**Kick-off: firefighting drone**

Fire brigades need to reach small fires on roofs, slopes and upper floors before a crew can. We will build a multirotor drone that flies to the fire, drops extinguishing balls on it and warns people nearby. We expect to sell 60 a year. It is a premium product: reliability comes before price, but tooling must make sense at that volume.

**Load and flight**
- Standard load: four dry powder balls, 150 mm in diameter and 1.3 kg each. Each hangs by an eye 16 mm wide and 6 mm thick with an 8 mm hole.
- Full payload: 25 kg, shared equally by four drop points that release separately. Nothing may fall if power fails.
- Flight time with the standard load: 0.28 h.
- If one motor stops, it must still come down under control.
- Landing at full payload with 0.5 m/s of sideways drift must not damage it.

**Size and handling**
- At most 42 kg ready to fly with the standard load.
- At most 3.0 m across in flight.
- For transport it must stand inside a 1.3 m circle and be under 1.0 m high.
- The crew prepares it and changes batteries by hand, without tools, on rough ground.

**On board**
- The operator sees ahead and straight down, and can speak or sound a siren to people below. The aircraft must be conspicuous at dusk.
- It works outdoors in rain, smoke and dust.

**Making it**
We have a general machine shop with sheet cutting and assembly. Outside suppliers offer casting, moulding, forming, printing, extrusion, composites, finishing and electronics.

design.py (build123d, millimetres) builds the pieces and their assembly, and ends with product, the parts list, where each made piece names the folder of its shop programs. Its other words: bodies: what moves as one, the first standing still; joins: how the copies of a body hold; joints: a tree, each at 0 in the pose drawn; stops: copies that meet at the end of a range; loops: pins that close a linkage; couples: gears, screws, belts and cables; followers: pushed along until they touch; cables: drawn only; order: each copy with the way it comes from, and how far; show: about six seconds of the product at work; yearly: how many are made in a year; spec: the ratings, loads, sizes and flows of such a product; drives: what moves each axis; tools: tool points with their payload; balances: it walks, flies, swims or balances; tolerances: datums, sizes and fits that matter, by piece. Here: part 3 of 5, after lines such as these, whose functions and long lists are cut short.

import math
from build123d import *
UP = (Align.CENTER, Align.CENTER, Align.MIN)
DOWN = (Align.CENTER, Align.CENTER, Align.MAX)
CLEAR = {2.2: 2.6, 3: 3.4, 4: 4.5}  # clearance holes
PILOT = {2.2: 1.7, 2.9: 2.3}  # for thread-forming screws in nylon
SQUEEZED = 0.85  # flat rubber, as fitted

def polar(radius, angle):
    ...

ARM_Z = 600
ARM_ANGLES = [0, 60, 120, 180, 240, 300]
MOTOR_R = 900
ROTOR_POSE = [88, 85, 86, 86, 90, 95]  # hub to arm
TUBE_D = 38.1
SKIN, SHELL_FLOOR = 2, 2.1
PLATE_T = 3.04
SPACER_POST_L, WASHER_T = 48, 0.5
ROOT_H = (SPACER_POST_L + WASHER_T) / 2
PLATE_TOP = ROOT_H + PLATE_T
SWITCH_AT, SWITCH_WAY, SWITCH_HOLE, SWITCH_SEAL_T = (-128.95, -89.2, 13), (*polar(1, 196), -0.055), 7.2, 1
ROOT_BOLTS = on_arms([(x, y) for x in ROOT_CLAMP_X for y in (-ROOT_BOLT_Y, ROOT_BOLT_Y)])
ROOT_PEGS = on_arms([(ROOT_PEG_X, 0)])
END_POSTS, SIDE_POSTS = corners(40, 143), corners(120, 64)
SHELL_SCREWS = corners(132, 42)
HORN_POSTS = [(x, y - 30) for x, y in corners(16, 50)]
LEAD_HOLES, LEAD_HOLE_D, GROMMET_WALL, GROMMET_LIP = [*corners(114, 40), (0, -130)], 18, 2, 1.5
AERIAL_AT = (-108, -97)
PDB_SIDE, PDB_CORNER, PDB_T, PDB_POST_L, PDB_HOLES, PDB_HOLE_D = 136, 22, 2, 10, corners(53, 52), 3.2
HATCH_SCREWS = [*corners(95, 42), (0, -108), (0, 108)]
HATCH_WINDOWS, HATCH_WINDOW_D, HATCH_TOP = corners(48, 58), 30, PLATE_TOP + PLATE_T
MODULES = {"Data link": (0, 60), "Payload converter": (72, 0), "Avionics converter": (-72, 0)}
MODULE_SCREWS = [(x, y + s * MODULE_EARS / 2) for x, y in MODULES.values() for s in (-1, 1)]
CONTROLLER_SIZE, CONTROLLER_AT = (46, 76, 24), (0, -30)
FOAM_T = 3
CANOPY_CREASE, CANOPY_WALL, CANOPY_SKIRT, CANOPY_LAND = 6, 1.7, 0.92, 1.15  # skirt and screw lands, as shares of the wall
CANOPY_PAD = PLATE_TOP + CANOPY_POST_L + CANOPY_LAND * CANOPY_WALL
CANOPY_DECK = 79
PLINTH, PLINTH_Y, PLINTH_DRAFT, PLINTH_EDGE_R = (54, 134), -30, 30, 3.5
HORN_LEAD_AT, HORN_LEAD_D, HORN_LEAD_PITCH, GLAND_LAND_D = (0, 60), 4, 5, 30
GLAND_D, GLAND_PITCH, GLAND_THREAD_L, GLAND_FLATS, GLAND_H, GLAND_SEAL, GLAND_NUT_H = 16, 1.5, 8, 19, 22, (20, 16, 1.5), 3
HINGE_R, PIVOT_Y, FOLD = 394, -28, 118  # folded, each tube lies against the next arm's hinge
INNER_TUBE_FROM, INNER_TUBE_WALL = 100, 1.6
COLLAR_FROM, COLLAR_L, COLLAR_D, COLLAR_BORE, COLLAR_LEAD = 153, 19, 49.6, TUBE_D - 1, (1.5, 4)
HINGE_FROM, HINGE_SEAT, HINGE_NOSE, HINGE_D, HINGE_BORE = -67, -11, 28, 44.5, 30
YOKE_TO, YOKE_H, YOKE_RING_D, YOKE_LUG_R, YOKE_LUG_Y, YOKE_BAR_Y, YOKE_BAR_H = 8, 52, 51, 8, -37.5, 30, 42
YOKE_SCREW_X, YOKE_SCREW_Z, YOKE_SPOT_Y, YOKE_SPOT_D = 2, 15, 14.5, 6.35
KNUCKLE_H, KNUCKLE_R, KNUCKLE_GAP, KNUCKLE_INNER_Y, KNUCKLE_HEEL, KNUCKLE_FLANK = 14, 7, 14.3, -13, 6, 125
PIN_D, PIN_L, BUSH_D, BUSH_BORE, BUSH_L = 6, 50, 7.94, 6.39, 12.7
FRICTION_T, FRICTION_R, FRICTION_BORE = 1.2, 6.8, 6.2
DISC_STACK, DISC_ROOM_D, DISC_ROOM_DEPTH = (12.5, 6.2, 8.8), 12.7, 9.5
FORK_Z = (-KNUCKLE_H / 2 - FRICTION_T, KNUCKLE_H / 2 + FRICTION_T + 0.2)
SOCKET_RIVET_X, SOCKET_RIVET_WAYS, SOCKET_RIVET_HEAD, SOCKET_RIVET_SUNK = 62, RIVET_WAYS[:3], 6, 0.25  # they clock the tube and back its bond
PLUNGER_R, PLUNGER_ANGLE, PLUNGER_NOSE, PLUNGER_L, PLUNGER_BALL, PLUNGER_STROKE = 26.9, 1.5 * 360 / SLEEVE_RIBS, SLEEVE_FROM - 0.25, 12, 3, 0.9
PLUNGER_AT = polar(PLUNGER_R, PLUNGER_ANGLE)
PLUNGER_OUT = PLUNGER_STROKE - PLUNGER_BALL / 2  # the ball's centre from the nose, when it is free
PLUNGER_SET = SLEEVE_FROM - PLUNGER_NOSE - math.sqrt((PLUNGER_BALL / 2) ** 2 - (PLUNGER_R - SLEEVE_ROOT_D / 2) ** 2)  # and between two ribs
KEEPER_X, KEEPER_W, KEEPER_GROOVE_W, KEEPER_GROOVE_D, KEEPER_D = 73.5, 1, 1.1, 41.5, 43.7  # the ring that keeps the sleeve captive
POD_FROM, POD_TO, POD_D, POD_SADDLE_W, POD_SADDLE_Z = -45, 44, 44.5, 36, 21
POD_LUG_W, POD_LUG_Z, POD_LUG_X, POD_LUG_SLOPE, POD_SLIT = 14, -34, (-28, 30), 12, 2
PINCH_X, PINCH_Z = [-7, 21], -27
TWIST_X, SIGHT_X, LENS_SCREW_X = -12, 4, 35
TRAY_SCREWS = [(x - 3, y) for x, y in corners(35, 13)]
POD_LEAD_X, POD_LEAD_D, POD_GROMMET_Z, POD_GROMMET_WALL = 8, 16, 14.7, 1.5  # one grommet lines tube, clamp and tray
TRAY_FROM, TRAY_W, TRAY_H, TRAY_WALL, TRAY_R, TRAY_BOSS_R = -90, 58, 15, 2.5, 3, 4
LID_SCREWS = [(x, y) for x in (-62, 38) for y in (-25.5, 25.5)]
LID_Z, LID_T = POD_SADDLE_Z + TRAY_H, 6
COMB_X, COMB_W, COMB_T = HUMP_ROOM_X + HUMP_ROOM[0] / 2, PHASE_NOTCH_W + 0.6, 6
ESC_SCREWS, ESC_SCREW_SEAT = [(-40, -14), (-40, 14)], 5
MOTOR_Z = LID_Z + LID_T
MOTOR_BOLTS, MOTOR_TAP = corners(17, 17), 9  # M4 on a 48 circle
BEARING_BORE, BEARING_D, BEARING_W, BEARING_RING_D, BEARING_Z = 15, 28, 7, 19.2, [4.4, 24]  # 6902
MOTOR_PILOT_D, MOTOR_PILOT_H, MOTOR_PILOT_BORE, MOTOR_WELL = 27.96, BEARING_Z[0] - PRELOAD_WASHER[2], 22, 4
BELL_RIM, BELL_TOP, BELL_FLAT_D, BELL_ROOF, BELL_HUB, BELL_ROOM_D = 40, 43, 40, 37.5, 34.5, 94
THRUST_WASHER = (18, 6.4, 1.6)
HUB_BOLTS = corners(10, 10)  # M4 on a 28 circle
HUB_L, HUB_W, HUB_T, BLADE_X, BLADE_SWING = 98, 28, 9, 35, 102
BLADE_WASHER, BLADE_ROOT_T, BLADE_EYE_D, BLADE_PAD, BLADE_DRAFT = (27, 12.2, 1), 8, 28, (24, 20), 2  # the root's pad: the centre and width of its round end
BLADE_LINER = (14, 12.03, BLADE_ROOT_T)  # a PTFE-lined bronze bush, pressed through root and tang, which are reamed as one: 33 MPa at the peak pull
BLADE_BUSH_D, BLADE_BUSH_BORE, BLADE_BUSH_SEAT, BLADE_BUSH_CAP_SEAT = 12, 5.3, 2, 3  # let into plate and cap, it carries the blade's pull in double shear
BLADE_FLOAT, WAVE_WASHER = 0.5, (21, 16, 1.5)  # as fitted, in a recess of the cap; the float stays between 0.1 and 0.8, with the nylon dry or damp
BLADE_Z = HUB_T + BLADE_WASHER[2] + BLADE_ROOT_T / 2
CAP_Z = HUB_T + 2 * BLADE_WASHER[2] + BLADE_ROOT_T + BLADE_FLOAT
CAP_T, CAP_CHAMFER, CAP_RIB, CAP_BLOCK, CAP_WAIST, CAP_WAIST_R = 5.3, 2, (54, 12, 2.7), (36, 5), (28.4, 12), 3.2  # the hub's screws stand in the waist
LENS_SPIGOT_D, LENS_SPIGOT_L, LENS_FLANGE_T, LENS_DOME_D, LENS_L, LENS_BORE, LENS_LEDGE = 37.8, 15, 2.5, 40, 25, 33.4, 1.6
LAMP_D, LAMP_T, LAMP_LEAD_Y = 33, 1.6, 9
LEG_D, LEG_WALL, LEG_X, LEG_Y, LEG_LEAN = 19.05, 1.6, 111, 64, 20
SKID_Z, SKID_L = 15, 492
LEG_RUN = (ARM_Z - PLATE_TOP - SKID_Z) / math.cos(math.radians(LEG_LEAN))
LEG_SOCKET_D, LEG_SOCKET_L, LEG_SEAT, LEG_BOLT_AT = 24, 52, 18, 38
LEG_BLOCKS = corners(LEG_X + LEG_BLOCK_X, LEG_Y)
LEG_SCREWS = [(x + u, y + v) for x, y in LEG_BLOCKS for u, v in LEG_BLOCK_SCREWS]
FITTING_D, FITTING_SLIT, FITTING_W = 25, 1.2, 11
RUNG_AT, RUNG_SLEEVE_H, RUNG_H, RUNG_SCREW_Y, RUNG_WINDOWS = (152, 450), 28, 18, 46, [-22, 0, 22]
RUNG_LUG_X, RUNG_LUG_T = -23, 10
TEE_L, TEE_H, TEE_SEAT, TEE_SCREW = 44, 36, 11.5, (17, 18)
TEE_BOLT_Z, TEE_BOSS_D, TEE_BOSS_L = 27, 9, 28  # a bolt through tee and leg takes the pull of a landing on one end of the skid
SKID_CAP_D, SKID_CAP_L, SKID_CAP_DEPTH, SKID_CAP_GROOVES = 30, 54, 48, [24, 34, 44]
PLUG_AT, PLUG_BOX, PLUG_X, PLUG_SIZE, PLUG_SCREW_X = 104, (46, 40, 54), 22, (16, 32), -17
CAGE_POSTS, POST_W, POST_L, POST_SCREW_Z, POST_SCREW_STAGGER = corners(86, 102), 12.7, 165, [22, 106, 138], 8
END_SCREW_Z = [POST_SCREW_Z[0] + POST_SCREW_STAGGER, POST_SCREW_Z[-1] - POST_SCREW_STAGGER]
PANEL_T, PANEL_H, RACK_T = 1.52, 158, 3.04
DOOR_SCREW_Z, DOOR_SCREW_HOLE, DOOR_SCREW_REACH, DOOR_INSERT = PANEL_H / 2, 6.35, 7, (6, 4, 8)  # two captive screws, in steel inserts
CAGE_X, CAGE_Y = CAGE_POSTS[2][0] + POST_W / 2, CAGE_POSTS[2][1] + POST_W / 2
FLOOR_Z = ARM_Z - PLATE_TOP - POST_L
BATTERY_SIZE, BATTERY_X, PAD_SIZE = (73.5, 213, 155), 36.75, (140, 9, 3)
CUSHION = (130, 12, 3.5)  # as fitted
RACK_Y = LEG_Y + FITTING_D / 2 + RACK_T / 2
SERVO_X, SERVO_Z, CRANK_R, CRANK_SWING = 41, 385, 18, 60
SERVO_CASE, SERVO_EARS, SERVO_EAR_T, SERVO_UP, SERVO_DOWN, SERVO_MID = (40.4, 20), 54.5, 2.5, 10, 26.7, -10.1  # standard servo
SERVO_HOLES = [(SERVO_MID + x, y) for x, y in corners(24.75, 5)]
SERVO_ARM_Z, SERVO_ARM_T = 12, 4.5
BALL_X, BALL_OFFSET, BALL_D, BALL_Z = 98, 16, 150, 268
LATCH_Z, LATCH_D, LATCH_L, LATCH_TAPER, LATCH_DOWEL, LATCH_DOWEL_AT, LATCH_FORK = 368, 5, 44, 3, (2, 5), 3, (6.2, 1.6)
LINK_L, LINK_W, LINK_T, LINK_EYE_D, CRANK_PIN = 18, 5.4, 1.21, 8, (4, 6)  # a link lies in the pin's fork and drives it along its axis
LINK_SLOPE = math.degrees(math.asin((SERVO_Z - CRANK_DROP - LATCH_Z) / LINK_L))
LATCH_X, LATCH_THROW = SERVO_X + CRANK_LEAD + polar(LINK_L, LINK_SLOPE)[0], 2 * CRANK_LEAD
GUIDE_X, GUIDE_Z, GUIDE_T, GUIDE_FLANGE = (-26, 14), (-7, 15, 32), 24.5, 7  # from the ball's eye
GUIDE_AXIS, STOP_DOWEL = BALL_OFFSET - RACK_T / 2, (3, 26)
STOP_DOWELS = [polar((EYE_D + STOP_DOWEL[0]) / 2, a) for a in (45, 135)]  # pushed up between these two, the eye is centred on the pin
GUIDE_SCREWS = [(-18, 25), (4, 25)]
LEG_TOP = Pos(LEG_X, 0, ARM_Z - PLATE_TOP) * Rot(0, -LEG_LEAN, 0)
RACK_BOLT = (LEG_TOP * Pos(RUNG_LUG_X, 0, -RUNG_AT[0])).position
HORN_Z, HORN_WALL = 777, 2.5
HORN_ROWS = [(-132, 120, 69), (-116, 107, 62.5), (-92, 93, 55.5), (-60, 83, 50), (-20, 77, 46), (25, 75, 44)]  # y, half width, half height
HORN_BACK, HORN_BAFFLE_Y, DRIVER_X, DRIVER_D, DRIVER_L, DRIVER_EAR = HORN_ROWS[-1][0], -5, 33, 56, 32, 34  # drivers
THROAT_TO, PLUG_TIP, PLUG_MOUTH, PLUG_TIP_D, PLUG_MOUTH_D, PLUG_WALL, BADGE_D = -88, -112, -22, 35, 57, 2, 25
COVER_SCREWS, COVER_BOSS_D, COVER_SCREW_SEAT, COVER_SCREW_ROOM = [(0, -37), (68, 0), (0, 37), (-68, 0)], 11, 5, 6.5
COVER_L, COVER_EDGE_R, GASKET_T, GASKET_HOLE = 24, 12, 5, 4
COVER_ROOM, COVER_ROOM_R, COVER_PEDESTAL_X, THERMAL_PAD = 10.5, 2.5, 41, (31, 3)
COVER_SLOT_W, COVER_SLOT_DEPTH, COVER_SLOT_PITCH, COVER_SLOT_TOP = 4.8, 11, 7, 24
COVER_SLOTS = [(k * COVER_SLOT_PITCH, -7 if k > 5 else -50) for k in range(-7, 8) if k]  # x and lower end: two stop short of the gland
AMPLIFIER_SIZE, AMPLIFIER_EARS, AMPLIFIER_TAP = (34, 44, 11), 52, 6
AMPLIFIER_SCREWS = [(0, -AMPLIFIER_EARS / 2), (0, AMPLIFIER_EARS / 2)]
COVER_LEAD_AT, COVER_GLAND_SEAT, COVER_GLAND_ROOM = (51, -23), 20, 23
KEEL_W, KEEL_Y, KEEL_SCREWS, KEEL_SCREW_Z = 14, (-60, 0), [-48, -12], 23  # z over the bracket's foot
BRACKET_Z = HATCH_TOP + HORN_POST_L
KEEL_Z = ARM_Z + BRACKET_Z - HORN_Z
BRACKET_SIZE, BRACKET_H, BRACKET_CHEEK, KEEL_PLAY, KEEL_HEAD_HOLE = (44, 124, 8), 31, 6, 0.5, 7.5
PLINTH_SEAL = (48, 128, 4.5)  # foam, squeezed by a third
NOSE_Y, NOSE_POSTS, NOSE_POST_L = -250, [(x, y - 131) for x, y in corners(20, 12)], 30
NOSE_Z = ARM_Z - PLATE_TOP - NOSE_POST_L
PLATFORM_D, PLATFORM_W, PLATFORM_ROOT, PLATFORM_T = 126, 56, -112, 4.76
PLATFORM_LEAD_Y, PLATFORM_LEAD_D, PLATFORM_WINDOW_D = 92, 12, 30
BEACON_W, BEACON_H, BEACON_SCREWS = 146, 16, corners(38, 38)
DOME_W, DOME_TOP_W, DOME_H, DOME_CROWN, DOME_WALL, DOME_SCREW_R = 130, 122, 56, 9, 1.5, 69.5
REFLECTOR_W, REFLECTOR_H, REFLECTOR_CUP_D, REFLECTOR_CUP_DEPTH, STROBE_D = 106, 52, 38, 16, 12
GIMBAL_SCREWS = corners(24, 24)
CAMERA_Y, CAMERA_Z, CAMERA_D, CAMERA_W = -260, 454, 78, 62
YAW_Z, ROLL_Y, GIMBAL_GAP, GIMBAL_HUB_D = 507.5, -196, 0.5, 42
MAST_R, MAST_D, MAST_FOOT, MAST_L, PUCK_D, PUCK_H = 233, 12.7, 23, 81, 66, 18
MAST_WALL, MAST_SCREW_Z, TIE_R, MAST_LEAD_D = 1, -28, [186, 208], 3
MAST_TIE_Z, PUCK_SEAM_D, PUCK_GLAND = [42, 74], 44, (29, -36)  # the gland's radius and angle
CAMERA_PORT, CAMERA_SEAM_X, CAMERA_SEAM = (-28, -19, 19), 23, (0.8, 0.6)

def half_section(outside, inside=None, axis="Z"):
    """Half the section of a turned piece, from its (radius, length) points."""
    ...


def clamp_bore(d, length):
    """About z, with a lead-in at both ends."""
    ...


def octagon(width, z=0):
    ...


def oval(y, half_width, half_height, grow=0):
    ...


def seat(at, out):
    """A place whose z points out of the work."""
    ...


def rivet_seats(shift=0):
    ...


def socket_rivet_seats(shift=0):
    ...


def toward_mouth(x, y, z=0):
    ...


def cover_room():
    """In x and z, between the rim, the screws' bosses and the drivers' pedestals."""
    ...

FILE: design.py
def make_horn_cover():
    with BuildPart() as cover:
        extrude(oval(0, *HORN_ROWS[-1][1:]), -COVER_L)
        fillet(cover.edges().group_by(Axis.Y)[-1], COVER_EDGE_R)
        extrude(Plane.XZ * cover_room(), COVER_ROOM, dir=(0, 1, 0), mode=Mode.SUBTRACT)
        with BuildSketch(Plane.XZ.offset(-COVER_L)):  # between the fins
            for x, low in COVER_SLOTS:
                with Locations((x, (low + COVER_SLOT_TOP) / 2)):
                    SlotOverall(COVER_SLOT_TOP - low, COVER_SLOT_W, rotation=90)
        extrude(amount=COVER_SLOT_DEPTH, mode=Mode.SUBTRACT)
        with Locations(*[seat((x, COVER_SCREW_SEAT, z), (0, 1, 0)) for x, z in COVER_SCREWS]):
            Hole(CLEAR[3] / 2)
            Cylinder(COVER_SCREW_ROOM / 2, COVER_L, align=UP, mode=Mode.SUBTRACT)
        with Locations(*[seat((x, COVER_ROOM, z), (0, 1, 0)) for x, z in AMPLIFIER_SCREWS]):
            Cylinder(1.5, AMPLIFIER_TAP, align=UP, mode=Mode.SUBTRACT)
        with Locations(seat((COVER_LEAD_AT[0], COVER_GLAND_SEAT, COVER_LEAD_AT[1]), (0, 1, 0))):
            Cylinder(COVER_GLAND_ROOM / 2, COVER_L, align=UP, mode=Mode.SUBTRACT)
            Cylinder(GLAND_D / 2, COVER_GLAND_SEAT - COVER_ROOM, align=DOWN, mode=Mode.SUBTRACT)
    return cover.part


def make_thermal_pad():
    with BuildPart() as pad:
        Cylinder(THERMAL_PAD[0] / 2, THERMAL_PAD[1], align=UP)
    return pad.part


def make_horn_driver():
    with BuildPart() as driver:
        with BuildSketch():
            SlotOverall(2 * DRIVER_EAR + 8, 12, rotation=90)
            with Locations((0, -DRIVER_EAR), (0, DRIVER_EAR)):
                Circle(CLEAR[3] / 2, mode=Mode.SUBTRACT)
        extrude(amount=3)
        Cylinder(DRIVER_D / 2, DRIVER_L, align=UP)
        chamfer(driver.edges().group_by(Axis.Z)[-1], 4)
        Cylinder(8, 6, align=UP, mode=Mode.SUBTRACT)
    return driver.part


def make_horn_bracket():
    with BuildPart() as bracket:
        with BuildSketch():
            RectangleRounded(*BRACKET_SIZE[:2], 6)
        extrude(amount=BRACKET_SIZE[2])
        with BuildSketch():
            with Locations((KEEL_PLAY / 2, 0)):
                with GridLocations(KEEL_W + KEEL_PLAY + BRACKET_CHEEK, 0, 2, 1):
                    RectangleRounded(BRACKET_CHEEK, KEEL_Y[1] - KEEL_Y[0], 2)
        extrude(amount=BRACKET_H)
        with Locations(*[(x, y - PLINTH_Y) for x, y in HORN_POSTS]):
            Hole(CLEAR[4] / 2)
        with Locations(*[seat((0, y - PLINTH_Y, KEEL_SCREW_Z), (1, 0, 0)) for y in KEEL_SCREWS]):
            Hole(2)
            Cylinder(KEEL_HEAD_HOLE / 2, 20, align=UP, mode=Mode.SUBTRACT)  # the head passes, and draws the keel to the far cheek
    return bracket.part


def make_plinth_seal():
    with BuildPart() as seal:
        with BuildSketch():
            RectangleRounded(*PLINTH_SEAL[:2], 7)
            with Locations(*[(x, y - PLINTH_Y) for x, y in HORN_POSTS]):
                Circle(4.1, mode=Mode.SUBTRACT)
        extrude(amount=PLINTH_SEAL[2])
    return seal.part


# ---- Nose
def make_nose_platform():
    with BuildPart() as platform:
        with BuildSketch() as outline:
            Circle(PLATFORM_D / 2)
            Rectangle(PLATFORM_W, PLATFORM_ROOT - NOSE_Y, align=(Align.CENTER, Align.MIN))
            fillet(outline.vertices().group_by(Axis.Y)[-1], 6)
            fillet(outline.vertices().filter_by_position(Axis.Y, 10, PLATFORM_D / 2), 30)
        extrude(amount=-PLATFORM_T)
        for places, d in (([(x, y - NOSE_Y) for x, y in NOSE_POSTS], CLEAR[4]), (BEACON_SCREWS + GIMBAL_SCREWS, CLEAR[3]), ([(0, 0)], PLATFORM_WINDOW_D),
                          ([(0, PLATFORM_LEAD_Y)], PLATFORM_LEAD_D)):
            with Locations(*places):
                Hole(d / 2)
    return platform.part


def make_beacon_base():
    with BuildPart() as base:
        loft([octagon(BEACON_W - 10), octagon(BEACON_W, 7), octagon(BEACON_W, BEACON_H)], ruled=True)
        extrude(octagon(DOME_W - 8), BEACON_H - 3, mode=Mode.SUBTRACT)
        with Locations(*BEACON_SCREWS):
            Cylinder(4.5, BEACON_H, align=UP)
            Cylinder(PILOT[2.9] / 2, 11, align=UP, mode=Mode.SUBTRACT)
        with Locations((0, 0, BEACON_H)):
            with PolarLocations(DOME_SCREW_R, 4, 45):
                Cylinder(PILOT[2.2] / 2, 7, align=DOWN, mode=Mode.SUBTRACT)
        with BuildSketch(Plane.XY.offset(BEACON_H)):  # the reflector's seat
            RegularPolygon(REFLECTOR_W / 2 + 0.4, 8, major_radius=False, rotation=22.5)
        extrude(amount=-1, mode=Mode.SUBTRACT)
        with Locations((0, 26)):
            Hole(5)
        with Locations(seat((0, BEACON_W / 2 - 8, 7), (0, 1, 0))):
            Cylinder(3, 24, mode=Mode.SUBTRACT)  # for the lead
    return base.part


def make_beacon_reflector():
    cups = [seat((*polar(REFLECTOR_W / 2, 45 * k), REFLECTOR_H / 2), (*polar(1, 45 * k), 0)) for k in range(8)]
    with BuildPart() as reflector:
        with BuildSketch():
            RegularPolygon(REFLECTOR_W / 2, 8, major_radius=False, rotation=22.5)
        extrude(amount=REFLECTOR_H)
        chamfer(reflector.edges().group_by(Axis.Z)[-1], 2)
        with BuildSketch():
            RegularPolygon(REFLECTOR_W / 2 - 2, 8, major_radius=False, rotation=22.5)
        extrude(amount=REFLECTOR_H - 3, mode=Mode.SUBTRACT)
        with Locations((0, 0, REFLECTOR_H)):
            Cylinder(18, 3, align=UP)
            Cylinder(11, 3, align=UP, mode=Mode.SUBTRACT)
        with Locations(*cups):
            Cone(STROBE_D / 2 + 0.5, REFLECTOR_CUP_D / 2 + 2.5, REFLECTOR_CUP_DEPTH + 2, align=DOWN)
            Cone(STROBE_D / 2 + 0.2, REFLECTOR_CUP_D / 2, REFLECTOR_CUP_DEPTH, align=DOWN, mode=Mode.SUBTRACT)
            Cylinder(1.5, REFLECTOR_CUP_DEPTH + 3, align=DOWN, mode=Mode.SUBTRACT)
    return reflector.part


def dome_form(inset):
    with BuildPart() as form:
        loft([octagon(DOME_W - 2 * inset), octagon(DOME_TOP_W - 2 * inset, DOME_H + DOME_CROWN)], ruled=True)
        radius = ((DOME_TOP_W / 2) ** 2 + DOME_CROWN**2) / (2 * DOME_CROWN)
        with Locations((0, 0, DOME_H + DOME_CROWN - 0.5 - radius)):
            Sphere(radius - inset, rotation=(90, 0, 0), mode=Mode.INTERSECT)
        fillet(form.faces().sort_by(Axis.Z)[-1].edges(), 5 - inset)
    return form.part


def make_beacon_dome():
    with BuildPart() as dome:
        add(dome_form(0))
        extrude(octagon(BEACON_W - 1), DOME_WALL)
        add(dome_form(DOME_WALL), mode=Mode.SUBTRACT)
        with PolarLocations(DOME_SCREW_R, 4, 45):
            Hole(CLEAR[2.2] / 2)
    return dome.part


def make_strobe_led():
    with BuildPart() as led:
        Cylinder(STROBE_D / 2, 1.6, align=UP)
        Cylinder(3.5, 5, align=UP)
        fillet(led.edges().group_by(Axis.Z)[-1], 3)
    return led.part


# The gimbal's three joints, from the camera's centre; z points from the carrying part into the carried one
GIMBAL_TOP = NOSE_Z - PLATFORM_T - CAMERA_Z
GIMBAL_JOINTS = [seat((0, NOSE_Y - CAMERA_Y, YAW_Z - CAMERA_Z), (0, 0, -1)), seat((0, ROLL_Y - CAMERA_Y, 0), (0, -1, 0)), seat((CAMERA_W / 2 + GIMBAL_GAP, 0, 0), (-1, 0, 0))]


def gimbal_stub(joint):
    with BuildPart() as stub:
        with Locations(joint):
            Cylinder(4, 10.5, align=UP)
    return stub.part


def gimbal_pocket(joint):
    with BuildPart() as pocket:
        with Locations(joint):
            Cylinder(15.5, 7.5, align=UP)
            Cylinder(4.03, 10.55, align=UP)
    return pocket.part


def make_gimbal_base():
    with BuildPart() as base:
        with Locations((0, NOSE_Y - CAMERA_Y, GIMBAL_TOP)):
            Box(64, 64, 5, align=DOWN)
            with Locations((0, 0, -16)):
                Box(64, 64, 3, align=DOWN)
            fillet(base.edges().filter_by(Axis.Z), 8)
            with Locations(*[(x, y, -10.5) for x, y in GIMBAL_SCREWS]):
                Sphere(7)  # rubber dampers
            with Locations(*GIMBAL_SCREWS):
                Cylinder(1.5, 6, align=DOWN, mode=Mode.SUBTRACT)
        with Locations(GIMBAL_JOINTS[0]):
            Cylinder(GIMBAL_HUB_D / 2, GIMBAL_TOP - 17 - YAW_Z + CAMERA_Z, align=DOWN)
        add(gimbal_stub(GIMBAL_JOINTS[0]))
    return base.part


def make_gimbal_arm():
    top, back = YAW_Z - CAMERA_Z - GIMBAL_GAP, ROLL_Y - CAMERA_Y
    with BuildPart() as arm:
        with BuildSketch(Plane.YZ) as side:
            Polygon((10, top - 11), (back + 4, top - 11), (back + 4, 0), (back + 16, 0), (back + 16, top - 1), (10, top - 1), align=None)
            fillet(side.vertices().group_by(Axis.X)[-1].sort_by(Axis.Y)[-1], 22)
            fillet(side.vertices().filter_by_position(Axis.X, back + 3, back + 5).sort_by(Axis.Y)[-1], 12)
        extrude(amount=12, both=True)
        with Locations(GIMBAL_JOINTS[0] * Pos(0, 0, GIMBAL_GAP)):
            Cylinder(GIMBAL_HUB_D / 2, 11.5, align=UP)
        with Locations(GIMBAL_JOINTS[1]):
            Cylinder(GIMBAL_HUB_D / 2, 18, align=DOWN)
        add(gimbal_stub(GIMBAL_JOINTS[1]))
        add(gimbal_pocket(GIMBAL_JOINTS[0]), mode=Mode.SUBTRACT)
    return arm.part

def make_gimbal_yoke():
    inner, back = CAMERA_W / 2 + GIMBAL_GAP, ROLL_Y - CAMERA_Y - GIMBAL_GAP
    far_side = Rot(0, 0, 180) * GIMBAL_JOINTS[2]
    with BuildPart() as yoke:
        with BuildSketch():
            RectangleRounded(2 * inner + 18, 2 * back - 8, 28)
            RectangleRounded(2 * inner + 1, 2 * back - 26, 20, mode=Mode.SUBTRACT)
            Rectangle(200, 200, align=(Align.CENTER, Align.MAX), mode=Mode.SUBTRACT)
        extrude(amount=10, both=True)
        with Locations(GIMBAL_JOINTS[1] * Pos(0, 0, GIMBAL_GAP)):
            Cylinder(GIMBAL_HUB_D / 2, 14, align=UP)
        with Locations(GIMBAL_JOINTS[2], far_side):
            Cone(12, 16, 10.5, align=DOWN)
        add([gimbal_stub(GIMBAL_JOINTS[2]), gimbal_stub(far_side)])
        add(gimbal_pocket(GIMBAL_JOINTS[1]), mode=Mode.SUBTRACT)
    return yoke.part


def make_camera_head():
    with BuildPart() as head:
        with BuildSketch():
            Circle(CAMERA_D / 2)
            Rectangle(CAMERA_W, CAMERA_D, align=(Align.CENTER, Align.MIN), mode=Mode.INTERSECT)
            with Locations(*[(s * CAMERA_SEAM_X, math.sqrt((CAMERA_D / 2) ** 2 - CAMERA_SEAM_X**2) - CAMERA_SEAM[1]) for s in (-1, 1)]):  # its side covers' seams
                Rectangle(CAMERA_SEAM[0], 3, align=(Align.CENTER, Align.MIN), mode=Mode.SUBTRACT)
        revolve(axis=Axis.X)
        with Locations(toward_mouth(0, 0)):
            Cylinder(20, CAMERA_D / 2 - 1, align=UP)  # lens hood
            with Locations((0, 0, CAMERA_D / 2 - 8)):
                Cone(15, 18.5, 8, align=UP, mode=Mode.SUBTRACT)
        with Locations(seat(Vector(CAMERA_PORT).normalized() * CAMERA_D / 2, CAMERA_PORT)):  # the case's screw
            CounterBoreHole(1.2, 3.2, 1.5, 3)
        with Locations(seat((-CAMERA_W / 2, 0, 0), (1, 0, 0))):
            Cylinder(4.03, 10.05, align=UP, mode=Mode.SUBTRACT)
        add(gimbal_pocket(GIMBAL_JOINTS[2]), mode=Mode.SUBTRACT)
    return head.part


def make_camera_lens():
    with BuildPart() as lens:
        Cylinder(13, 4, align=UP)
        fillet(lens.edges().group_by(Axis.Z)[-1], 3)
    return lens.part


def make_mast_clamp():
    with BuildPart() as clamp:
        Cylinder(TUBE_D / 2 + 3.5, 20, rotation=(0, 90, 0))
        Cylinder(MAST_D / 2 + 2.8, MAST_FOOT + 9, align=UP)
        Box(14, FITTING_W, 34, align=DOWN)
        add(clamp_bore(TUBE_D, 20), rotation=(0, 90, 0), mode=Mode.SUBTRACT)
        with Locations((0, 0, MAST_FOOT)):
            Cylinder(MAST_D / 2 + 0.2, 10, align=UP, mode=Mode.SUBTRACT)
        Box(20, FITTING_SLIT, 34, align=DOWN, mode=Mode.SUBTRACT)
        with Locations(seat((0, 0, MAST_SCREW_Z), (0, 1, 0))):
            Hole(CLEAR[3] / 2)
    return clamp.part


def make_mast():
    with BuildPart() as mast:
        Cylinder(MAST_D / 2, MAST_L, align=UP)
        Hole(MAST_D / 2 - MAST_WALL)
    return mast.part


def make_satellite_receiver():
    """z from the mast's top."""
    with BuildPart() as puck:
        with Locations((0, 0, -8)):
            Cylinder(PUCK_D / 2, PUCK_H - 1.5, align=UP)
            fillet(puck.edges().filter_by(GeomType.CIRCLE), 7.5)
            Cylinder(PUCK_D / 2 - 10, PUCK_H, align=UP)
        with BuildSketch(Plane.XY.offset(PUCK_H - 8)):  # the seam round its cover
            Circle(PUCK_SEAM_D / 2)
            Circle(PUCK_SEAM_D / 2 - 1, mode=Mode.SUBTRACT)
        extrude(amount=-0.8, mode=Mode.SUBTRACT)
        with Locations((*polar(*PUCK_GLAND), 0)):
            Cylinder(3.5, 8, align=DOWN)
        Cylinder(MAST_D / 2 + 0.1, 9, align=DOWN, mode=Mode.SUBTRACT)
    return puck.part


def make_aerial():
    """On a 6 mm bulkhead stud, with its knuckle set along the leg."""
    with BuildPart() as aerial:
        Cylinder(3, 8, align=UP)
        Cylinder(4.5, 12, align=DOWN)
        with Locations(Pos(0, 0, -13) * Rot(0, LEG_LEAN, 0)):
            Sphere(5.5)
            Cylinder(4.8, 20, align=DOWN)
            with Locations((0, 0, -18)):
                Cone(5, 7, 144, align=DOWN)
    return aerial.part


# ---- Bought modules and standard parts
def module(size, ears=0):
    with BuildPart() as box:
        with BuildSketch():
            RectangleRounded(*size[:2], 3)
        extrude(amount=size[2])
        with Locations((size[0] / 2, 0, size[2] / 2), (-size[0] / 2, 0, size[2] / 2)):
            Box(6, 0.6 * size[1], 0.3 * size[2], mode=Mode.SUBTRACT)  # keyed sockets
        if ears:
            with BuildSketch():
                SlotOverall(ears + 10, 10, rotation=90)
                with Locations((0, -ears / 2), (0, ears / 2)):
                    Circle(CLEAR[3] / 2, mode=Mode.SUBTRACT)
            extrude(amount=2)
    return box.part


def ring(outside, bore, width):
    with BuildPart() as part:
        Cylinder(outside / 2, width, align=UP)
        Hole(bore / 2)
    return part.part


def screw(kind, d, length):
    """ISO 4762 cap, ISO 7380 button or thread-forming pan head; the head bears on z = 0."""
    head, high, key = {("ISO4762", 3): (5.5, 3, 2.5), ("ISO4762", 4): (7, 4, 3), ("ISO7380", 3): (5.7, 1.65, 2), ("ISO7380", 4): (7.6, 2.2, 2.5),
                       ("ISO7380", 5): (9.5, 2.75, 3), ("ISO7380", 6): (10.5, 3.3, 4), ("TAPPING", 2.2): (4.2, 1.8, 1.3), ("TAPPING", 2.9): (5.5, 2.4, 1.8)}[kind, d]
    tip = (0.1 * d, 0.8 * d) if kind == "TAPPING" else (0.38 * d, 0.12 * d)
    crown = {"ISO4762": [(0.5, 0.9), (0.45, 1)], "ISO7380": [(0.5, 0.15), (0.45, 0.4), (0.35, 0.75), (0.22, 1)], "TAPPING": [(0.5, 0.58), (0.33, 1)]}[kind]
    with BuildPart() as part:
        revolve(half_section([(tip[0], -length), (d / 2, tip[1] - length), (d / 2, 0), (head / 2, 0), *[(r * head, z * high) for r, z in crown]]), Axis.Z)
        with BuildSketch(Plane.XY.offset(high)):
            RegularPolygon(key / 2, 6, major_radius=False)
        extrude(amount=-0.55 * high, mode=Mode.SUBTRACT)
    return part.part


def nut(d, flats, high, collar=0):
    with BuildPart() as part:
        with BuildSketch():
            RegularPolygon(flats / 2, 6, major_radius=False)
        extrude(amount=high)
        if collar:
            Cylinder(0.47 * flats, high + collar, align=UP)
        Hole(d / 2)
    return part.part


def standoff(d, length, stud=0):
    with BuildPart() as part:
        with BuildSketch():
            RegularPolygon({3: 5.5, 4: 7}[d] / 2, 6, major_radius=False)
        extrude(amount=length)
        with Locations((0, 0, length)):
            Cylinder(d / 2, standoff_depth(d, length), align=DOWN, mode=Mode.SUBTRACT)
        if stud:
            Cylinder(d / 2, stud, align=DOWN)
        else:
            Cylinder(d / 2, standoff_depth(d, length), align=UP, mode=Mode.SUBTRACT)
    return part.part


def standoff_depth(d, length):
    return min(2 * d + 2, length / 2)


def shoulder_screw(length):
    """ISO 7379, shoulder 6, thread M5; the shoulder ends on z = 0."""
    with BuildPart() as part:
        revolve(half_section([(2, -9.5), (2.5, -9), (2.5, 0), (2.985, 0), (2.985, length), (5, length), (5, length + 4.1), (4.6, length + 4.5)]), Axis.Z)
        with BuildSketch(Plane.XY.offset(length + 4.5)):
            RegularPolygon(1.5, 6, major_radius=False)
        extrude(amount=-2.4, mode=Mode.SUBTRACT)
    return part.part


def rivet(grip):
    with BuildPart() as part:
        revolve(half_section([(1.7, -grip - 3.2), (2.3, -grip - 1.3), (1.6, -grip - 0.1), (1.6, 0), (3.35, 0), (3.35, 0.45), (2.1, 1.05), (1, 1.3)]), Axis.Z)
    return part.part


def sunk_rivet(grip):
    head = SOCKET_RIVET_HEAD / 2
    with BuildPart() as part:
        revolve(half_section([(1.7, -grip - 3.2), (2.3, -grip - 1.3), (1.6, -grip - 0.1), (1.6, 1.6 - head), (head, 0)]), Axis.Z)
    return part.part


def make_lock_plunger():
    """Its nose lies on z = 0."""
    with BuildPart() as body:
        revolve(half_section([(2.1, -PLUNGER_L), (2.5, 0.4 - PLUNGER_L), (2.5, -0.7), (1.8, 0)]), Axis.Z)
        with Locations((0, 0, PLUNGER_OUT)):
            Sphere(PLUNGER_BALL / 2, mode=Mode.SUBTRACT)
            Cylinder(PLUNGER_BALL / 2 + 0.03, PLUNGER_STROKE + PLUNGER_BALL / 2, align=DOWN, mode=Mode.SUBTRACT)
        with Locations((0, 0, -PLUNGER_L)):
            Box(6, 0.8, 1.4, align=UP, mode=Mode.SUBTRACT)
    return body.part


def make_plunger_ball():
    with BuildPart() as ball:
        Sphere(PLUNGER_BALL / 2)
    return ball.part


def dowel(d, length):
    """ISO 2338, m6."""
    with BuildPart() as pin:
        Cylinder(d / 2, length, align=UP)
        chamfer(pin.edges().filter_by(GeomType.CIRCLE), 0.1 * d)
    return pin.part


def make_crank_screw():
    """Its shoulder seats on z = 0."""
    d, length = CRANK_PIN
    with BuildPart() as part:
        revolve(half_section([(1.15, -7), (1.5, -6.65), (1.5, 0), (d / 2 - 0.015, 0), (d / 2 - 0.015, length), (3.5, length), (3.5, length + 2.7), (3.2, length + 3)]), Axis.Z)
        with BuildSketch(Plane.XY.offset(length + 3)):
            RegularPolygon(1, 6, major_radius=False)
        extrude(amount=-1.8, mode=Mode.SUBTRACT)
    return part.part


def make_arming_switch():
    with BuildPart() as switch:
        revolve(half_section([(3, -16), (3, -8), (3.5, -8), (3.5, 0), (5.4, 0), (5.4, 1.2), (4.5, 2), (3, 2), (3, 3.5)]), Axis.Z)
    return switch.part


def make_door_screw():
    """Screwed home; its ferrule bears on z = 0."""
    tip, shank = -RACK_T - DOOR_SCREW_REACH, DOOR_SCREW_HOLE / 2
    with BuildPart() as part:
        revolve(half_section([(1.5, tip), (2, tip + 0.5), (2, 0.1 - RACK_T), (shank, 0.1 - RACK_T), (shank, 0), (4.5, 0), (4.5, 4), (6, 4), (6, 10.5), (5.5, 11)]), Axis.Z)
    return part.part


def make_retaining_ring():
    with BuildPart() as keeper:
        add(ring(KEEPER_D, KEEPER_GROOVE_D, KEEPER_W))
        Box(KEEPER_D, 3, KEEPER_W, align=Align.MIN, mode=Mode.SUBTRACT)
    return keeper.part


def grommet(hole, sheet, wall=GROMMET_WALL):
    groove, lip, bore = hole / 2, hole / 2 + GROMMET_LIP, hole / 2 - wall
    with BuildPart() as part:
        revolve(half_section([(groove, -GROMMET_LIP), (lip, 0), (groove, 0), (groove, sheet), (lip, sheet), (groove, sheet + GROMMET_LIP)],
                             [(bore, -GROMMET_LIP), (bore, sheet + GROMMET_LIP)]), Axis.Z)
    return part.part


def make_cable_gland():
    """Its flange bears on z = 0; its insert has two holes."""
    with BuildPart() as gland:
        revolve(half_section([(GLAND_D / 2 - 0.9, -GLAND_THREAD_L), (GLAND_D / 2, 0.9 - GLAND_THREAD_L), (GLAND_D / 2, 0), (GLAND_SEAL[0] / 2, 0), (GLAND_SEAL[0] / 2, 1),
                              (GLAND_D / 2, 1), (GLAND_D / 2, GLAND_H - 5), (GLAND_FLATS / 2 - 0.2, GLAND_H - 5), (GLAND_FLATS / 2 - 3, GLAND_H)]), Axis.Z)
        for z, high in ((1, 4), (GLAND_H - 13, 8)):  # the body's hexagon, and the cap nut's
            with BuildSketch(Plane.XY.offset(z)):
                RegularPolygon(GLAND_FLATS / 2, 6, major_radius=False)
            extrude(amount=high)
        with GridLocations(HORN_LEAD_PITCH, 0, 2, 1):
            Hole(HORN_LEAD_D / 2)
    return gland.part


def make_cushion():
    with BuildPart() as strip:
        Box(*CUSHION, align=UP)
    return strip.part


def cable_tie(d):
    """Round a tube and the mast's lead."""
    def loop(grow):
        tube, lead, apart = d / 2 + grow, MAST_LEAD_D / 2 + grow, (d + MAST_LEAD_D) / 2
        angle = 180 - math.degrees(math.acos((tube - lead) / apart))
        (y0, z0), (y1, z1) = polar(tube, angle), polar(lead, angle)
        with BuildSketch(Plane.YZ) as outline:
            with BuildLine():
                ThreePointArc((y0, -z0), (tube, 0), (y0, z0))
                Line((y0, z0), (y1 - apart, z1))
                ThreePointArc((y1 - apart, z1), (-apart - lead, 0), (y1 - apart, -z1))
                Line((y1 - apart, -z1), (y0, -z0))
            make_face()
        return outline.sketch

    with BuildPart() as tie:
        extrude(loop(1), 1.25, both=True)
        with Locations((0, 0, d / 2)):
            Box(4.7, 5, 3.6, align=UP)
        extrude(loop(0), 3, both=True, mode=Mode.SUBTRACT)
    return tie.part


def make_controller_foam():
    with BuildPart() as foam:
        Box(CONTROLLER_SIZE[0] - 4, CONTROLLER_SIZE[1] - 4, FOAM_T, align=UP)
    return foam.part


# ---- Where every copy stands
FLIP = Rot(180, 0, 0)


def each(frames, *places):
    return [frame * place for frame in frames for place in places]


def level(points, z, turn=Location()):
    return [Pos(x, y, z) * turn for x, y in points]


def facing(at, out, across=(1, 0, 0)):
    return Location(Plane(origin=at, x_dir=across, z_dir=out))


def pinch(x, y, z, out, width):
    """A screw's seat on one face of a lug, and its nut's on the other."""
    middle, out = Vector(x, y, z), Vector(out)
    return seat(middle + out * width / 2, out), seat(middle - out * width / 2, -out)


BODY = [Pos(0, 0, ARM_Z)]
BOTH = [Location(), Rot(0, 0, 180)]
HATCH = each(BODY, Pos(0, 0, HATCH_TOP))
ARMS = each(BODY, *[Rot(0, 0, a) for a in ARM_ANGLES])
HINGES, PODS = each(ARMS, Pos(HINGE_R, 0, 0)), each(ARMS, Pos(MOTOR_R, 0, 0))
MOTORS = each(PODS, Pos(0, 0, MOTOR_Z))
ROTORS = [motor * Rot(0, 0, a) for motor, a in zip(MOTORS, ROTOR_POSE)]
HUBS = each(ROTORS, Pos(0, 0, BELL_TOP))
PIVOTS = each(HUBS, *each(BOTH, Pos(BLADE_X, 0, 0)))
GEARS = each(BOTH, LEG_TOP)
LEGS = each(GEARS, Pos(0, -LEG_Y, 0), Pos(0, LEG_Y, 0))
TEES, SKIDS = each(LEGS, Pos(0, 0, -LEG_RUN)), each(GEARS, Pos(0, 0, -LEG_RUN))
RUNGS = [each(GEARS, Pos(0, 0, -at)) for at in RUNG_AT]
PLUGS = each(LEGS[1:3], Pos(0, 0, -PLUG_AT))  # on the rear legs
CONNECTORS = [plug * Pos(PLUG_X, 0, 0) * turn for plug, turn in zip(PLUGS, (Location(), FLIP))]
SIDES = each(BOTH, facing((CAGE_X, 0, FLOOR_Z), (1, 0, 0), (0, 1, 0)))
ENDS = each(BOTH, facing((0, -CAGE_Y, FLOOR_Z), (0, -1, 0)))  # the second is the door
RELEASES = each([Pos(0, -RACK_Y, 0), Pos(0, RACK_Y, 0)], *BOTH)
SERVOS = each(RELEASES, facing((SERVO_X, -RACK_T / 2 - SERVO_EAR_T, SERVO_Z), (0, 1, 0)))
GUIDES = each(RELEASES, facing((BALL_X, RACK_T / 2, LATCH_Z), (0, 1, 0)))
CRANKS = each(SERVOS, Rot(0, 0, 90 - CRANK_SWING / 2))
LATCHES = each(RELEASES, Pos(LATCH_X, BALL_OFFSET, LATCH_Z))
HORN = [Pos(0, 0, HORN_Z)]
HORN_PLUGS = each(HORN, *[facing((x, PLUG_TIP, 0), (0, -1, 0)) for x in (-DRIVER_X, DRIVER_X)])
HORN_DRIVERS = each(HORN, *[facing((x, HORN_BAFFLE_Y, 0), (0, 1, 0)) for x in (-DRIVER_X, DRIVER_X)])
HORN_COVER = each(HORN, Pos(0, HORN_BACK + SQUEEZED * GASKET_T, 0))
GLANDS = each(BODY, Pos(*HORN_LEAD_AT, CANOPY_DECK)) + each(HORN_COVER, facing((COVER_LEAD_AT[0], COVER_GLAND_SEAT, COVER_LEAD_AT[1]), (0, 1, 0), (0, 0, 1)))
AMPLIFIER = each(HORN_COVER, facing((0, COVER_ROOM, 0), (0, -1, 0)))
POST_FACES = [facing((x - math.copysign(POST_W / 2, x), y, FLOOR_Z + PANEL_H / 2), (-x, 0, 0), (0, 1, 0)) for x, y in CAGE_POSTS]
BAY_ROOF = each(BOTH, facing((BATTERY_X, 0, ARM_Z - PLATE_TOP), (0, 0, -1), (0, 1, 0)))
NOSE, GIMBAL = [Pos(0, NOSE_Y, NOSE_Z)], [Pos(0, CAMERA_Y, CAMERA_Z)]
REFLECTOR, DOME = each(NOSE, Pos(0, 0, BEACON_H - 1)), each(NOSE, Pos(0, 0, BEACON_H))
MAST = each(ARMS[5:], Pos(MAST_R, 0, 0))

LEG_BOLT = pinch(0, 0, -LEG_BOLT_AT, (0, 1, 0), LEG_SOCKET_D)
RUNG_PINCH = [pinch(0, y, 0, (1, 0, 0), FITTING_W) for y in (-RUNG_SCREW_Y, RUNG_SCREW_Y)]
TEE_PINCH = [pinch(0, s * TEE_SCREW[0], TEE_SCREW[1], (1, 0, 0), FITTING_W) for s in (-1, 1)]
TEE_BOLT = pinch(0, 0, TEE_BOLT_Z, (1, 0, 0), TEE_BOSS_L)
PLUG_PINCH = pinch(PLUG_SCREW_X, 0, 0, (0, 1, 0), FITTING_W)
MAST_PINCH = pinch(0, 0, MAST_SCREW_Z, (0, 1, 0), FITTING_W)
RACK_BOLTS = [pinch(x * RACK_BOLT.X, y * (RACK_Y - RUNG_LUG_T / 2), RACK_BOLT.Z, (0, y, 0), RUNG_LUG_T + RACK_T) for y in (-1, 1) for x in (-1, 1)]

PLACES = {
    # body
    "Bottom plate": each(BODY, Pos(0, 0, -PLATE_TOP)),
    "Top plate": each(BODY, Pos(0, 0, ROOT_H)),
    "Grommet": each(BODY, *level(LEAD_HOLES, -PLATE_TOP)),
    "Body shell": BODY,
    "Canopy": BODY,
    "Root clamp": each(ARMS, Pos(0, 0, -ROOT_H)) + each(ARMS, FLIP * Pos(0, 0, -ROOT_H)),
    "Root bolt": each(BODY, *level(ROOT_BOLTS, -PLATE_TOP, FLIP)),
    "Root nut": each(BODY, *level(ROOT_BOLTS, PLATE_TOP)),
    "Root peg, thread lock": each(BODY, *level(ROOT_PEGS, -PLATE_TOP, FLIP)),
    "Spacer washer": each(BODY, *level(END_POSTS, -ROOT_H)),
    "Plate spacer": each(BODY, *level(END_POSTS, WASHER_T - ROOT_H)),
    "Spacer screw, nylon patch": each(BODY, *level(END_POSTS, -PLATE_TOP - SHELL_FLOOR, FLIP)),
    "Shell screw, nylon patch": each(BODY, *level(SHELL_SCREWS, -PLATE_TOP - SHELL_FLOOR, FLIP)),
    "Canopy post, nylon patch": each(BODY, *level(END_POSTS + SIDE_POSTS, PLATE_TOP)),
    "Canopy screw, nylon patch": each(BODY, *level(END_POSTS + SIDE_POSTS, CANOPY_PAD)),
    "Horn post": each(HATCH, *level(HORN_POSTS, 0)),
    "Horn post screw, thread lock": each(HATCH, *level(HORN_POSTS, -PLATE_T, FLIP)),
    "Cable gland": each(GLANDS, Pos(0, 0, SQUEEZED * GLAND_SEAL[2])),
    "Gland seal": GLANDS,
    "Gland nut": each(GLANDS[:1], Pos(0, 0, -CANOPY_WALL) * FLIP),
    "Board hatch": HATCH,
    "Hatch screw, thread lock": each(HATCH, *level(HATCH_SCREWS, 0)),
    "Board post": each(BODY, *level(PDB_HOLES, -ROOT_H)),
    "Board post screw, thread lock": each(BODY, *level(PDB_HOLES, -PLATE_TOP, FLIP)),
    "Distribution board": each(BODY, Pos(0, 0, PDB_POST_L - ROOT_H)),
    "Board screw, thread lock": each(BODY, *level(PDB_HOLES, PDB_POST_L + PDB_T - ROOT_H)),
    **{name: each(HATCH, Pos(*at, 0)) for name, at in MODULES.items()},
    "Module screw, thread lock": each(HATCH, *level(MODULE_SCREWS, 2)),
    "Controller foam": each(HATCH, Pos(*CONTROLLER_AT, 0)),
    "Flight controller": each(HATCH, Pos(*CONTROLLER_AT, FOAM_T)),
    "Switch seal": each(BODY, seat(SWITCH_AT, SWITCH_WAY)),
    "Arming switch": each(BODY, seat(SWITCH_AT, SWITCH_WAY) * Pos(0, 0, SQUEEZED * SWITCH_SEAL_T)),
    "Switch nut": each(BODY, seat(SWITCH_AT, SWITCH_WAY) * Pos(0, 0, -SKIN - 0.05) * FLIP),
    "Aerial": each(BODY, Pos(*AERIAL_AT, -PLATE_TOP)),
    "Aerial nut": each(BODY, Pos(*AERIAL_AT, -ROOT_H)),
    # arms
    "Inner tube": each(ARMS, Pos(INNER_TUBE_FROM, 0, 0)),
    "Arm collar": each(ARMS, Pos(COLLAR_FROM, 0, 0)),
    "Hinge body": HINGES,
    "Hinge rivet": each(HINGES, *rivet_seats()),
    "Hinge yoke": HINGES,
    "Yoke screw, thread lock": each(HINGES, *[seat((YOKE_SCREW_X, YOKE_BAR_Y, s * YOKE_SCREW_Z), (0, 1, 0)) for s in (-1, 1)]),
    "Hinge pin": each(HINGES, Pos(0, PIVOT_Y, YOKE_H / 2 - PIN_L)),
    "Hinge nut": each(HINGES, Pos(0, PIVOT_Y, -YOKE_H / 2) * FLIP),
    "Friction washer": [place for z in (FORK_Z[0], KNUCKLE_H / 2) for place in each(HINGES, Pos(0, PIVOT_Y, z))],
    "Pressure sleeve": each(HINGES, Pos(0, PIVOT_Y, KNUCKLE_H / 2 + FRICTION_T)),
    "Disc springs": each(HINGES, Pos(0, PIVOT_Y, YOKE_H / 2 - DISC_STACK[2])),
    "Lock plunger, thread lock": each(HINGES, seat((PLUNGER_NOSE, *PLUNGER_AT), (1, 0, 0))),
    "Plunger ball": each(HINGES, seat((PLUNGER_NOSE + PLUNGER_SET, *PLUNGER_AT), (1, 0, 0))),
    "Hinge bush": each(HINGES, Pos(0, PIVOT_Y, -BUSH_L / 2)),
    "Arm socket": HINGES,
    "Socket grommet": each(HINGES, seat((HINGE_NOSE, 0, 0), (1, 0, 0))),
    "Socket rivet": each(HINGES, *each(socket_rivet_seats(), Pos(0, 0, -SOCKET_RIVET_SUNK))),
    "Lock sleeve": HINGES,
    "Retaining ring": each(HINGES, seat((KEEPER_X, 0, 0), (1, 0, 0))),
    "Outer tube": PODS,
    # pods
    "Pod clamp": PODS,
    "Pinch screw, thread lock": each(PODS, *[seat((x, POD_LUG_W / 2, PINCH_Z), (0, 1, 0)) for x in PINCH_X]),
    "Locating screw, thread lock": each(PODS, *[seat((TWIST_X, s * POD_D / 2, 0), (0, s, 0)) for s in (-1, 1)]),
    "Lens": each(PODS, Pos(POD_TO, 0, 0)),
    "Lamp board": each(PODS, facing((POD_TO + LENS_LEDGE - LAMP_T, 0, 0), (1, 0, 0), (0, 1, 0))),
    "Lens screw, nylon patch": each(PODS, *[seat((LENS_SCREW_X, s * POD_D / 2, 0), (0, s, 0)) for s in (-1, 1)]),
    "Controller tray": each(PODS, Pos(0, 0, POD_SADDLE_Z)),
    "Pod grommet": each(PODS, Pos(POD_LEAD_X, 0, POD_GROMMET_Z)),
    "Tray screw, thread lock": each(PODS, *level(TRAY_SCREWS, POD_SADDLE_Z + TRAY_WALL)),
    "Controller lid": each(PODS, Pos(0, 0, LID_Z)),
    "Lid screw, thread lock": each(PODS, *level(LID_SCREWS, POD_SADDLE_Z, FLIP)),
    "Speed controller": each(PODS, Pos(0, 0, LID_Z)),
    "Controller screw, thread lock": each(PODS, *level(ESC_SCREWS, LID_Z - ESC_SCREW_SEAT, FLIP)),
    "Phase comb": each(PODS, facing((COMB_X, 0, LID_Z), (1, 0, 0), (0, 1, 0))),
    "Motor base": MOTORS,
    "Motor screw, thread lock": each(MOTORS, *level(MOTOR_BOLTS, -LID_T, FLIP)),
    "Stator": MOTORS,
    "Bearing outer ring": each(MOTORS, *[Pos(0, 0, z) for z in BEARING_Z]),
    "Bearing inner ring": each(ROTORS, *[Pos(0, 0, z) for z in BEARING_Z]),
    "Bearing spacer": each(ROTORS, Pos(0, 0, BEARING_Z[0] + BEARING_W)),
    "Preload washer": each(MOTORS, Pos(0, 0, MOTOR_PILOT_H)),
    "Motor bell": ROTORS,
    "Rotor ring": ROTORS,
    "Magnet ring": ROTORS,
    "Motor shaft": ROTORS,
    "Thrust washer": each(ROTORS, Pos(0, 0, BEARING_Z[0] - THRUST_WASHER[2])),
    "Thrust screw, thread lock": each(ROTORS, Pos(0, 0, BEARING_Z[0] - THRUST_WASHER[2]) * FLIP),
    # propellers
    "Hub plate": HUBS,
    "Hub screw, thread lock": each(HUBS, *level(HUB_BOLTS, HUB_T)),
    "Blade bush": each(PIVOTS, Pos(0, 0, HUB_T - BLADE_BUSH_SEAT)),
    "Blade washer": [place for z in (HUB_T, BLADE_Z + BLADE_ROOT_T / 2) for place in each(PIVOTS, Pos(0, 0, z))],
    "Propeller blade CCW": each([p for k, p in enumerate(PIVOTS) if k // 2 % 2 == 0], Pos(0, 0, BLADE_Z)),
    "Propeller blade CW": each([p for k, p in enumerate(PIVOTS) if k // 2 % 2], Pos(0, 0, BLADE_Z)),
    "Blade tang": each(PIVOTS, Pos(0, 0, BLADE_Z)),
    "Blade liner": each(PIVOTS, Pos(0, 0, BLADE_Z - BLADE_LINER[2] / 2)),
    "Hub cap": each(HUBS, Pos(0, 0, CAP_Z)),
    "Wave washer": each(PIVOTS, Pos(0, 0, CAP_Z - BLADE_FLOAT)),
    "Blade bolt, thread lock": each(PIVOTS, Pos(0, 0, CAP_Z + CAP_T)),
    # landing gear
    "Leg socket": LEGS,
    "Leg block": each(BODY, *level(LEG_BLOCKS, -ROOT_H)),
    "Socket screw, thread lock": each(BODY, *level(LEG_SCREWS, PLATE_TOP)),
    "Leg": each(LEGS, Pos(0, 0, -LEG_SEAT)),
    "Leg bolt": each(LEGS, LEG_BOLT[0]),
    "Leg nut": each(LEGS, LEG_BOLT[1]),
    "Upper rung": RUNGS[0],
    "Rung rivet": each(RUNGS[0], *[seat((0, s * (LEG_Y + FITTING_D / 2), 0), (0, s, 0)) for s in (-1, 1)]),
    "Lower rung": RUNGS[1],
    "Rung screw": each(RUNGS[0] + RUNGS[1], *[p[0] for p in RUNG_PINCH]),
    "Rung nut": each(RUNGS[0] + RUNGS[1], *[p[1] for p in RUNG_PINCH]),
    "Skid tee": TEES,
    "Tee screw": each(TEES, *[p[0] for p in TEE_PINCH]),
    "Tee nut": each(TEES, *[p[1] for p in TEE_PINCH]),
    "Tee bolt": each(TEES, TEE_BOLT[0]),
    "Tee bolt nut": each(TEES, TEE_BOLT[1]),
    "Skid": each(SKIDS, facing((0, SKID_L / 2, 0), (0, 1, 0))),
    "Skid cap": each(SKIDS, *[facing((0, s * (SKID_L / 2 - SKID_CAP_DEPTH), 0), (0, s, 0)) for s in (-1, 1)]),
    "Plug housing": PLUGS,
    "Housing screw": each(PLUGS, PLUG_PINCH[0]),
    "Housing nut": each(PLUGS, PLUG_PINCH[1]),
    "Housing washer": each(PLUGS, *[place * Pos(0, 0, -WASHER_T) for place in PLUG_PINCH]),
    "Battery socket": CONNECTORS,
    "Battery plug": CONNECTORS,
    # battery cage
    "Cage post": level(CAGE_POSTS, FLOOR_Z),
    "Post screw, thread lock": each(BODY, *level(CAGE_POSTS, -ROOT_H)),
    "Cage floor": [Pos(0, 0, FLOOR_Z)],
    "Floor screw, thread lock": level(CAGE_POSTS, FLOOR_Z - RACK_T, FLIP),
    "Side panel": SIDES,
    "End panel": ENDS[:1],
    "Battery door": ENDS[1:],
    "Panel screw, thread lock": each(SIDES, *level([(s * CAGE_POSTS[2][1], z) for s in (-1, 1) for z in POST_SCREW_Z], PANEL_T))
    + each(ENDS[:1], *level([(s * CAGE_POSTS[2][0], z) for s in (-1, 1) for z in END_SCREW_Z], PANEL_T)),
    "Door insert, thread lock": each(ENDS[1:], *level([(s * CAGE_POSTS[2][0], DOOR_SCREW_Z) for s in (-1, 1)], -DOOR_INSERT[2])),
    "Door screw": each(ENDS[1:], *level([(s * CAGE_POSTS[2][0], DOOR_SCREW_Z) for s in (-1, 1)], RACK_T)),
    "Battery pad": each(ENDS, Pos(0, PANEL_H / 2, -PAD_SIZE[2])),
    "Cushion": each(POST_FACES, Rot(0, 0, 90)) + BAY_ROOF,
    "Post pad": each(POST_FACES, Pos(0, 0, CUSHION[2])),
    "Hold-down pad": each(BAY_ROOF, Pos(0, 0, CUSHION[2])),
    "Battery": level([(BATTERY_X, 0), (-BATTERY_X, 0)], FLOOR_Z),
    # ball rack
    "Rack plate": [facing((0, y + RACK_T / 2, SERVO_Z), (0, -1, 0)) for y in (-RACK_Y, RACK_Y)],
    "Rack bolt": [p[0] for p in RACK_BOLTS],
    "Rack nut": [p[1] for p in RACK_BOLTS],
    "Servo case": SERVOS,
    "Servo output": SERVOS,
    "Servo screw, thread lock": each(SERVOS, *level(SERVO_HOLES, 0, FLIP)),
    "Servo arm": CRANKS,
    "Crank screw, thread lock": each(CRANKS, Pos(CRANK_R, 0, SERVO_ARM_Z + SERVO_ARM_T)),
    "Arm screw, thread lock": each(SERVOS, Pos(0, 0, SERVO_ARM_Z + SERVO_ARM_T)),
    "Release guide": GUIDES,
    "Guide screw, thread lock": each(GUIDES, *level([(x, -z) for x, z in GUIDE_SCREWS], GUIDE_FLANGE)),
    "Release pin": LATCHES,
    "Release link": each(LATCHES, facing((0, -LINK_T / 2, 0), (0, 1, 0)) * Rot(0, 0, LINK_SLOPE)),
    "Release dowel": each(LATCHES, seat((0, LATCH_DOWEL[1] / 2, 0), (0, -1, 0))),
    "Stop dowel": each(GUIDES, *[seat((GUIDE_X[1] - STOP_DOWEL[1], -up, GUIDE_AXIS + out), (1, 0, 0)) for out, up in STOP_DOWELS]),
    "Extinguishing ball": each(RELEASES, Pos(BALL_X, BALL_OFFSET, BALL_Z)),
    # horn
    "Plinth seal": each(BODY, Pos(0, PLINTH_Y, CANOPY_DECK)),

    "Horn bracket": each(BODY, Pos(0, PLINTH_Y, BRACKET_Z)),
    "Bracket screw, nylon patch": each(BODY, *level(HORN_POSTS, BRACKET_Z + BRACKET_SIZE[2])),
    "Horn": HORN,
    "Keel screw, nylon patch": each(HORN, *[seat((KEEL_W / 2, y, KEEL_Z + KEEL_SCREW_Z), (1, 0, 0)) for y in KEEL_SCREWS]),
    "Horn plug": HORN_PLUGS,
    "Plug disc": HORN_PLUGS,
    "Plug washer": each(HORN_PLUGS, Pos(0, 0, RACK_T)),
    "Plug screw": each(HORN_PLUGS, Pos(0, 0, RACK_T + 1)),
    "Horn driver": HORN_DRIVERS,
    "Driver screw": each(HORN_DRIVERS, *level([(0, -DRIVER_EAR), (0, DRIVER_EAR)], 3)),
    "Horn gasket": each(HORN, facing((0, HORN_BACK, 0), (0, 1, 0))),
    "Horn cover": HORN_COVER,
    "Amplifier": AMPLIFIER,
    "Amplifier screw, thread lock": each(AMPLIFIER, *level(AMPLIFIER_SCREWS, 2)),
    "Thermal pad": each(HORN_COVER, *[toward_mouth(s * COVER_PEDESTAL_X, 0) for s in (-1, 1)]),
    "Cover screw": each(HORN_COVER, *[seat((x, COVER_SCREW_SEAT, z), (0, 1, 0)) for x, z in COVER_SCREWS]),
    # nose and mast
    "Nose post": level(NOSE_POSTS, NOSE_Z),
    "Nose screw, thread lock": each(BODY, *level(NOSE_POSTS, -ROOT_H)) + level(NOSE_POSTS, NOSE_Z - PLATFORM_T, FLIP),
    "Nose platform": NOSE,
    "Nose grommet": each(NOSE, Pos(0, PLATFORM_LEAD_Y, -PLATFORM_T)),
    "Beacon base": NOSE,
    "Beacon screw": each(NOSE, *level(BEACON_SCREWS, -PLATFORM_T, FLIP)),
    "Beacon reflector": REFLECTOR,
    "Strobe driver": REFLECTOR,
    "Strobe LED": each(REFLECTOR, *[Rot(0, 0, 45 * k) * seat((REFLECTOR_W / 2 - REFLECTOR_CUP_DEPTH, 0, REFLECTOR_H / 2), (1, 0, 0)) for k in range(8)]),
    "Beacon dome": DOME,
    "Dome screw": each(DOME, *level([polar(DOME_SCREW_R, 45 + 90 * k) for k in range(4)], DOME_WALL)),
    **dict.fromkeys(["Gimbal base", "Gimbal arm", "Gimbal yoke", "Camera head"], GIMBAL),
    **dict.fromkeys(["Gimbal stator", "Gimbal rotor"], each(GIMBAL, *each(GIMBAL_JOINTS, Pos(0, 0, 1)))),
    "Camera lens": each(GIMBAL, toward_mouth(0, 8 - CAMERA_D / 2)),
    "Gimbal screw, thread lock": each(NOSE, *level(GIMBAL_SCREWS, 0)),
    "Mast clamp": MAST,
    "Mast screw": each(MAST, MAST_PINCH[0]),
    "Mast nut": each(MAST, MAST_PINCH[1]),
    "Mast": each(MAST, Pos(0, 0, MAST_FOOT)),
    "Satellite receiver": each(MAST, Pos(0, 0, MAST_FOOT + MAST_L)),
    "Cable tie": each(ARMS[5:], *[Pos(r, 0, 0) for r in TIE_R]),
    "Mast tie": each(MAST, *[Pos(0, 0, z) * Rot(0, 90, 0) for z in MAST_TIE_Z]),
}


def placed(name, piece):
    return [place * piece for place in PLACES[name]]


SCREWS = {
    **dict.fromkeys(["Root bolt", "Socket screw, thread lock"], ("ISO4762", 4, 65)),
    "Tee bolt": ("ISO4762", 4, 35),
    "Leg bolt": ("ISO4762", 4, 30),
    **dict.fromkeys(["Rack bolt", "Keel screw, nylon patch"], ("ISO4762", 4, 20)),
    **dict.fromkeys(["Hub screw, thread lock", "Bracket screw, nylon patch"], ("ISO4762", 4, 16)),
    "Pinch screw, thread lock": ("ISO4762", 4, 14),
    **dict.fromkeys(["Motor screw, thread lock", "Post screw, thread lock", "Floor screw, thread lock"], ("ISO4762", 4, 12)),
    **dict.fromkeys(["Root peg, thread lock", "Horn post screw, thread lock", "Nose screw, thread lock"], ("ISO7380", 4, 10)),
    "Tray screw, thread lock": ("ISO7380", 4, 8),
    "Blade bolt, thread lock": ("ISO7380", 5, 25),
    "Thrust screw, thread lock": ("ISO7380", 6, 10),
    **dict.fromkeys(["Yoke screw, thread lock", "Lid screw, thread lock"], ("ISO4762", 3, 20)),
    **dict.fromkeys(["Rung screw", "Tee screw", "Housing screw", "Mast screw"], ("ISO4762", 3, 16)),
    **dict.fromkeys(["Spacer screw, nylon patch", "Guide screw, thread lock", "Gimbal screw, thread lock", "Controller screw, thread lock"], ("ISO7380", 3, 10)),
    **dict.fromkeys(["Canopy screw, nylon patch", "Board post screw, thread lock"], ("ISO7380", 3, 8)),
    **dict.fromkeys(["Shell screw, nylon patch", "Board screw, thread lock", "Hatch screw, thread lock", "Module screw, thread lock", "Locating screw, thread lock", "Lens screw, nylon patch",
                     "Panel screw, thread lock", "Servo screw, thread lock", "Arm screw, thread lock", "Amplifier screw, thread lock"], ("ISO7380", 3, 6)),
    "Cover screw": ("TAPPING", 2.9, 19),
    **dict.fromkeys(["Plug screw", "Beacon screw"], ("TAPPING", 2.9, 13)),
    "Driver screw": ("TAPPING", 2.9, 9.5),
    "Dome screw": ("TAPPING", 2.2, 6.5),
}
LOCK_NUTS = {"Hinge nut": 5, "Root nut": 4, "Leg nut": 4, "Tee bolt nut": 4, "Rack nut": 4, "Rung nut": 3, "Tee nut": 3, "Housing nut": 3, "Mast nut": 3}


def fastener(name):
    return screw(*SCREWS[name]) if name in SCREWS else nut(*{3: (3, 5.5, 2.4, 1.6), 4: (4, 7, 3.2, 1.8), 5: (5, 8, 4.7, 1.5)}[LOCK_NUTS[name]])


# ---- The product
def copies(*names):
    return [f"{name}-{n + 1}" for name in names for n in range(len(PLACES[name]))]
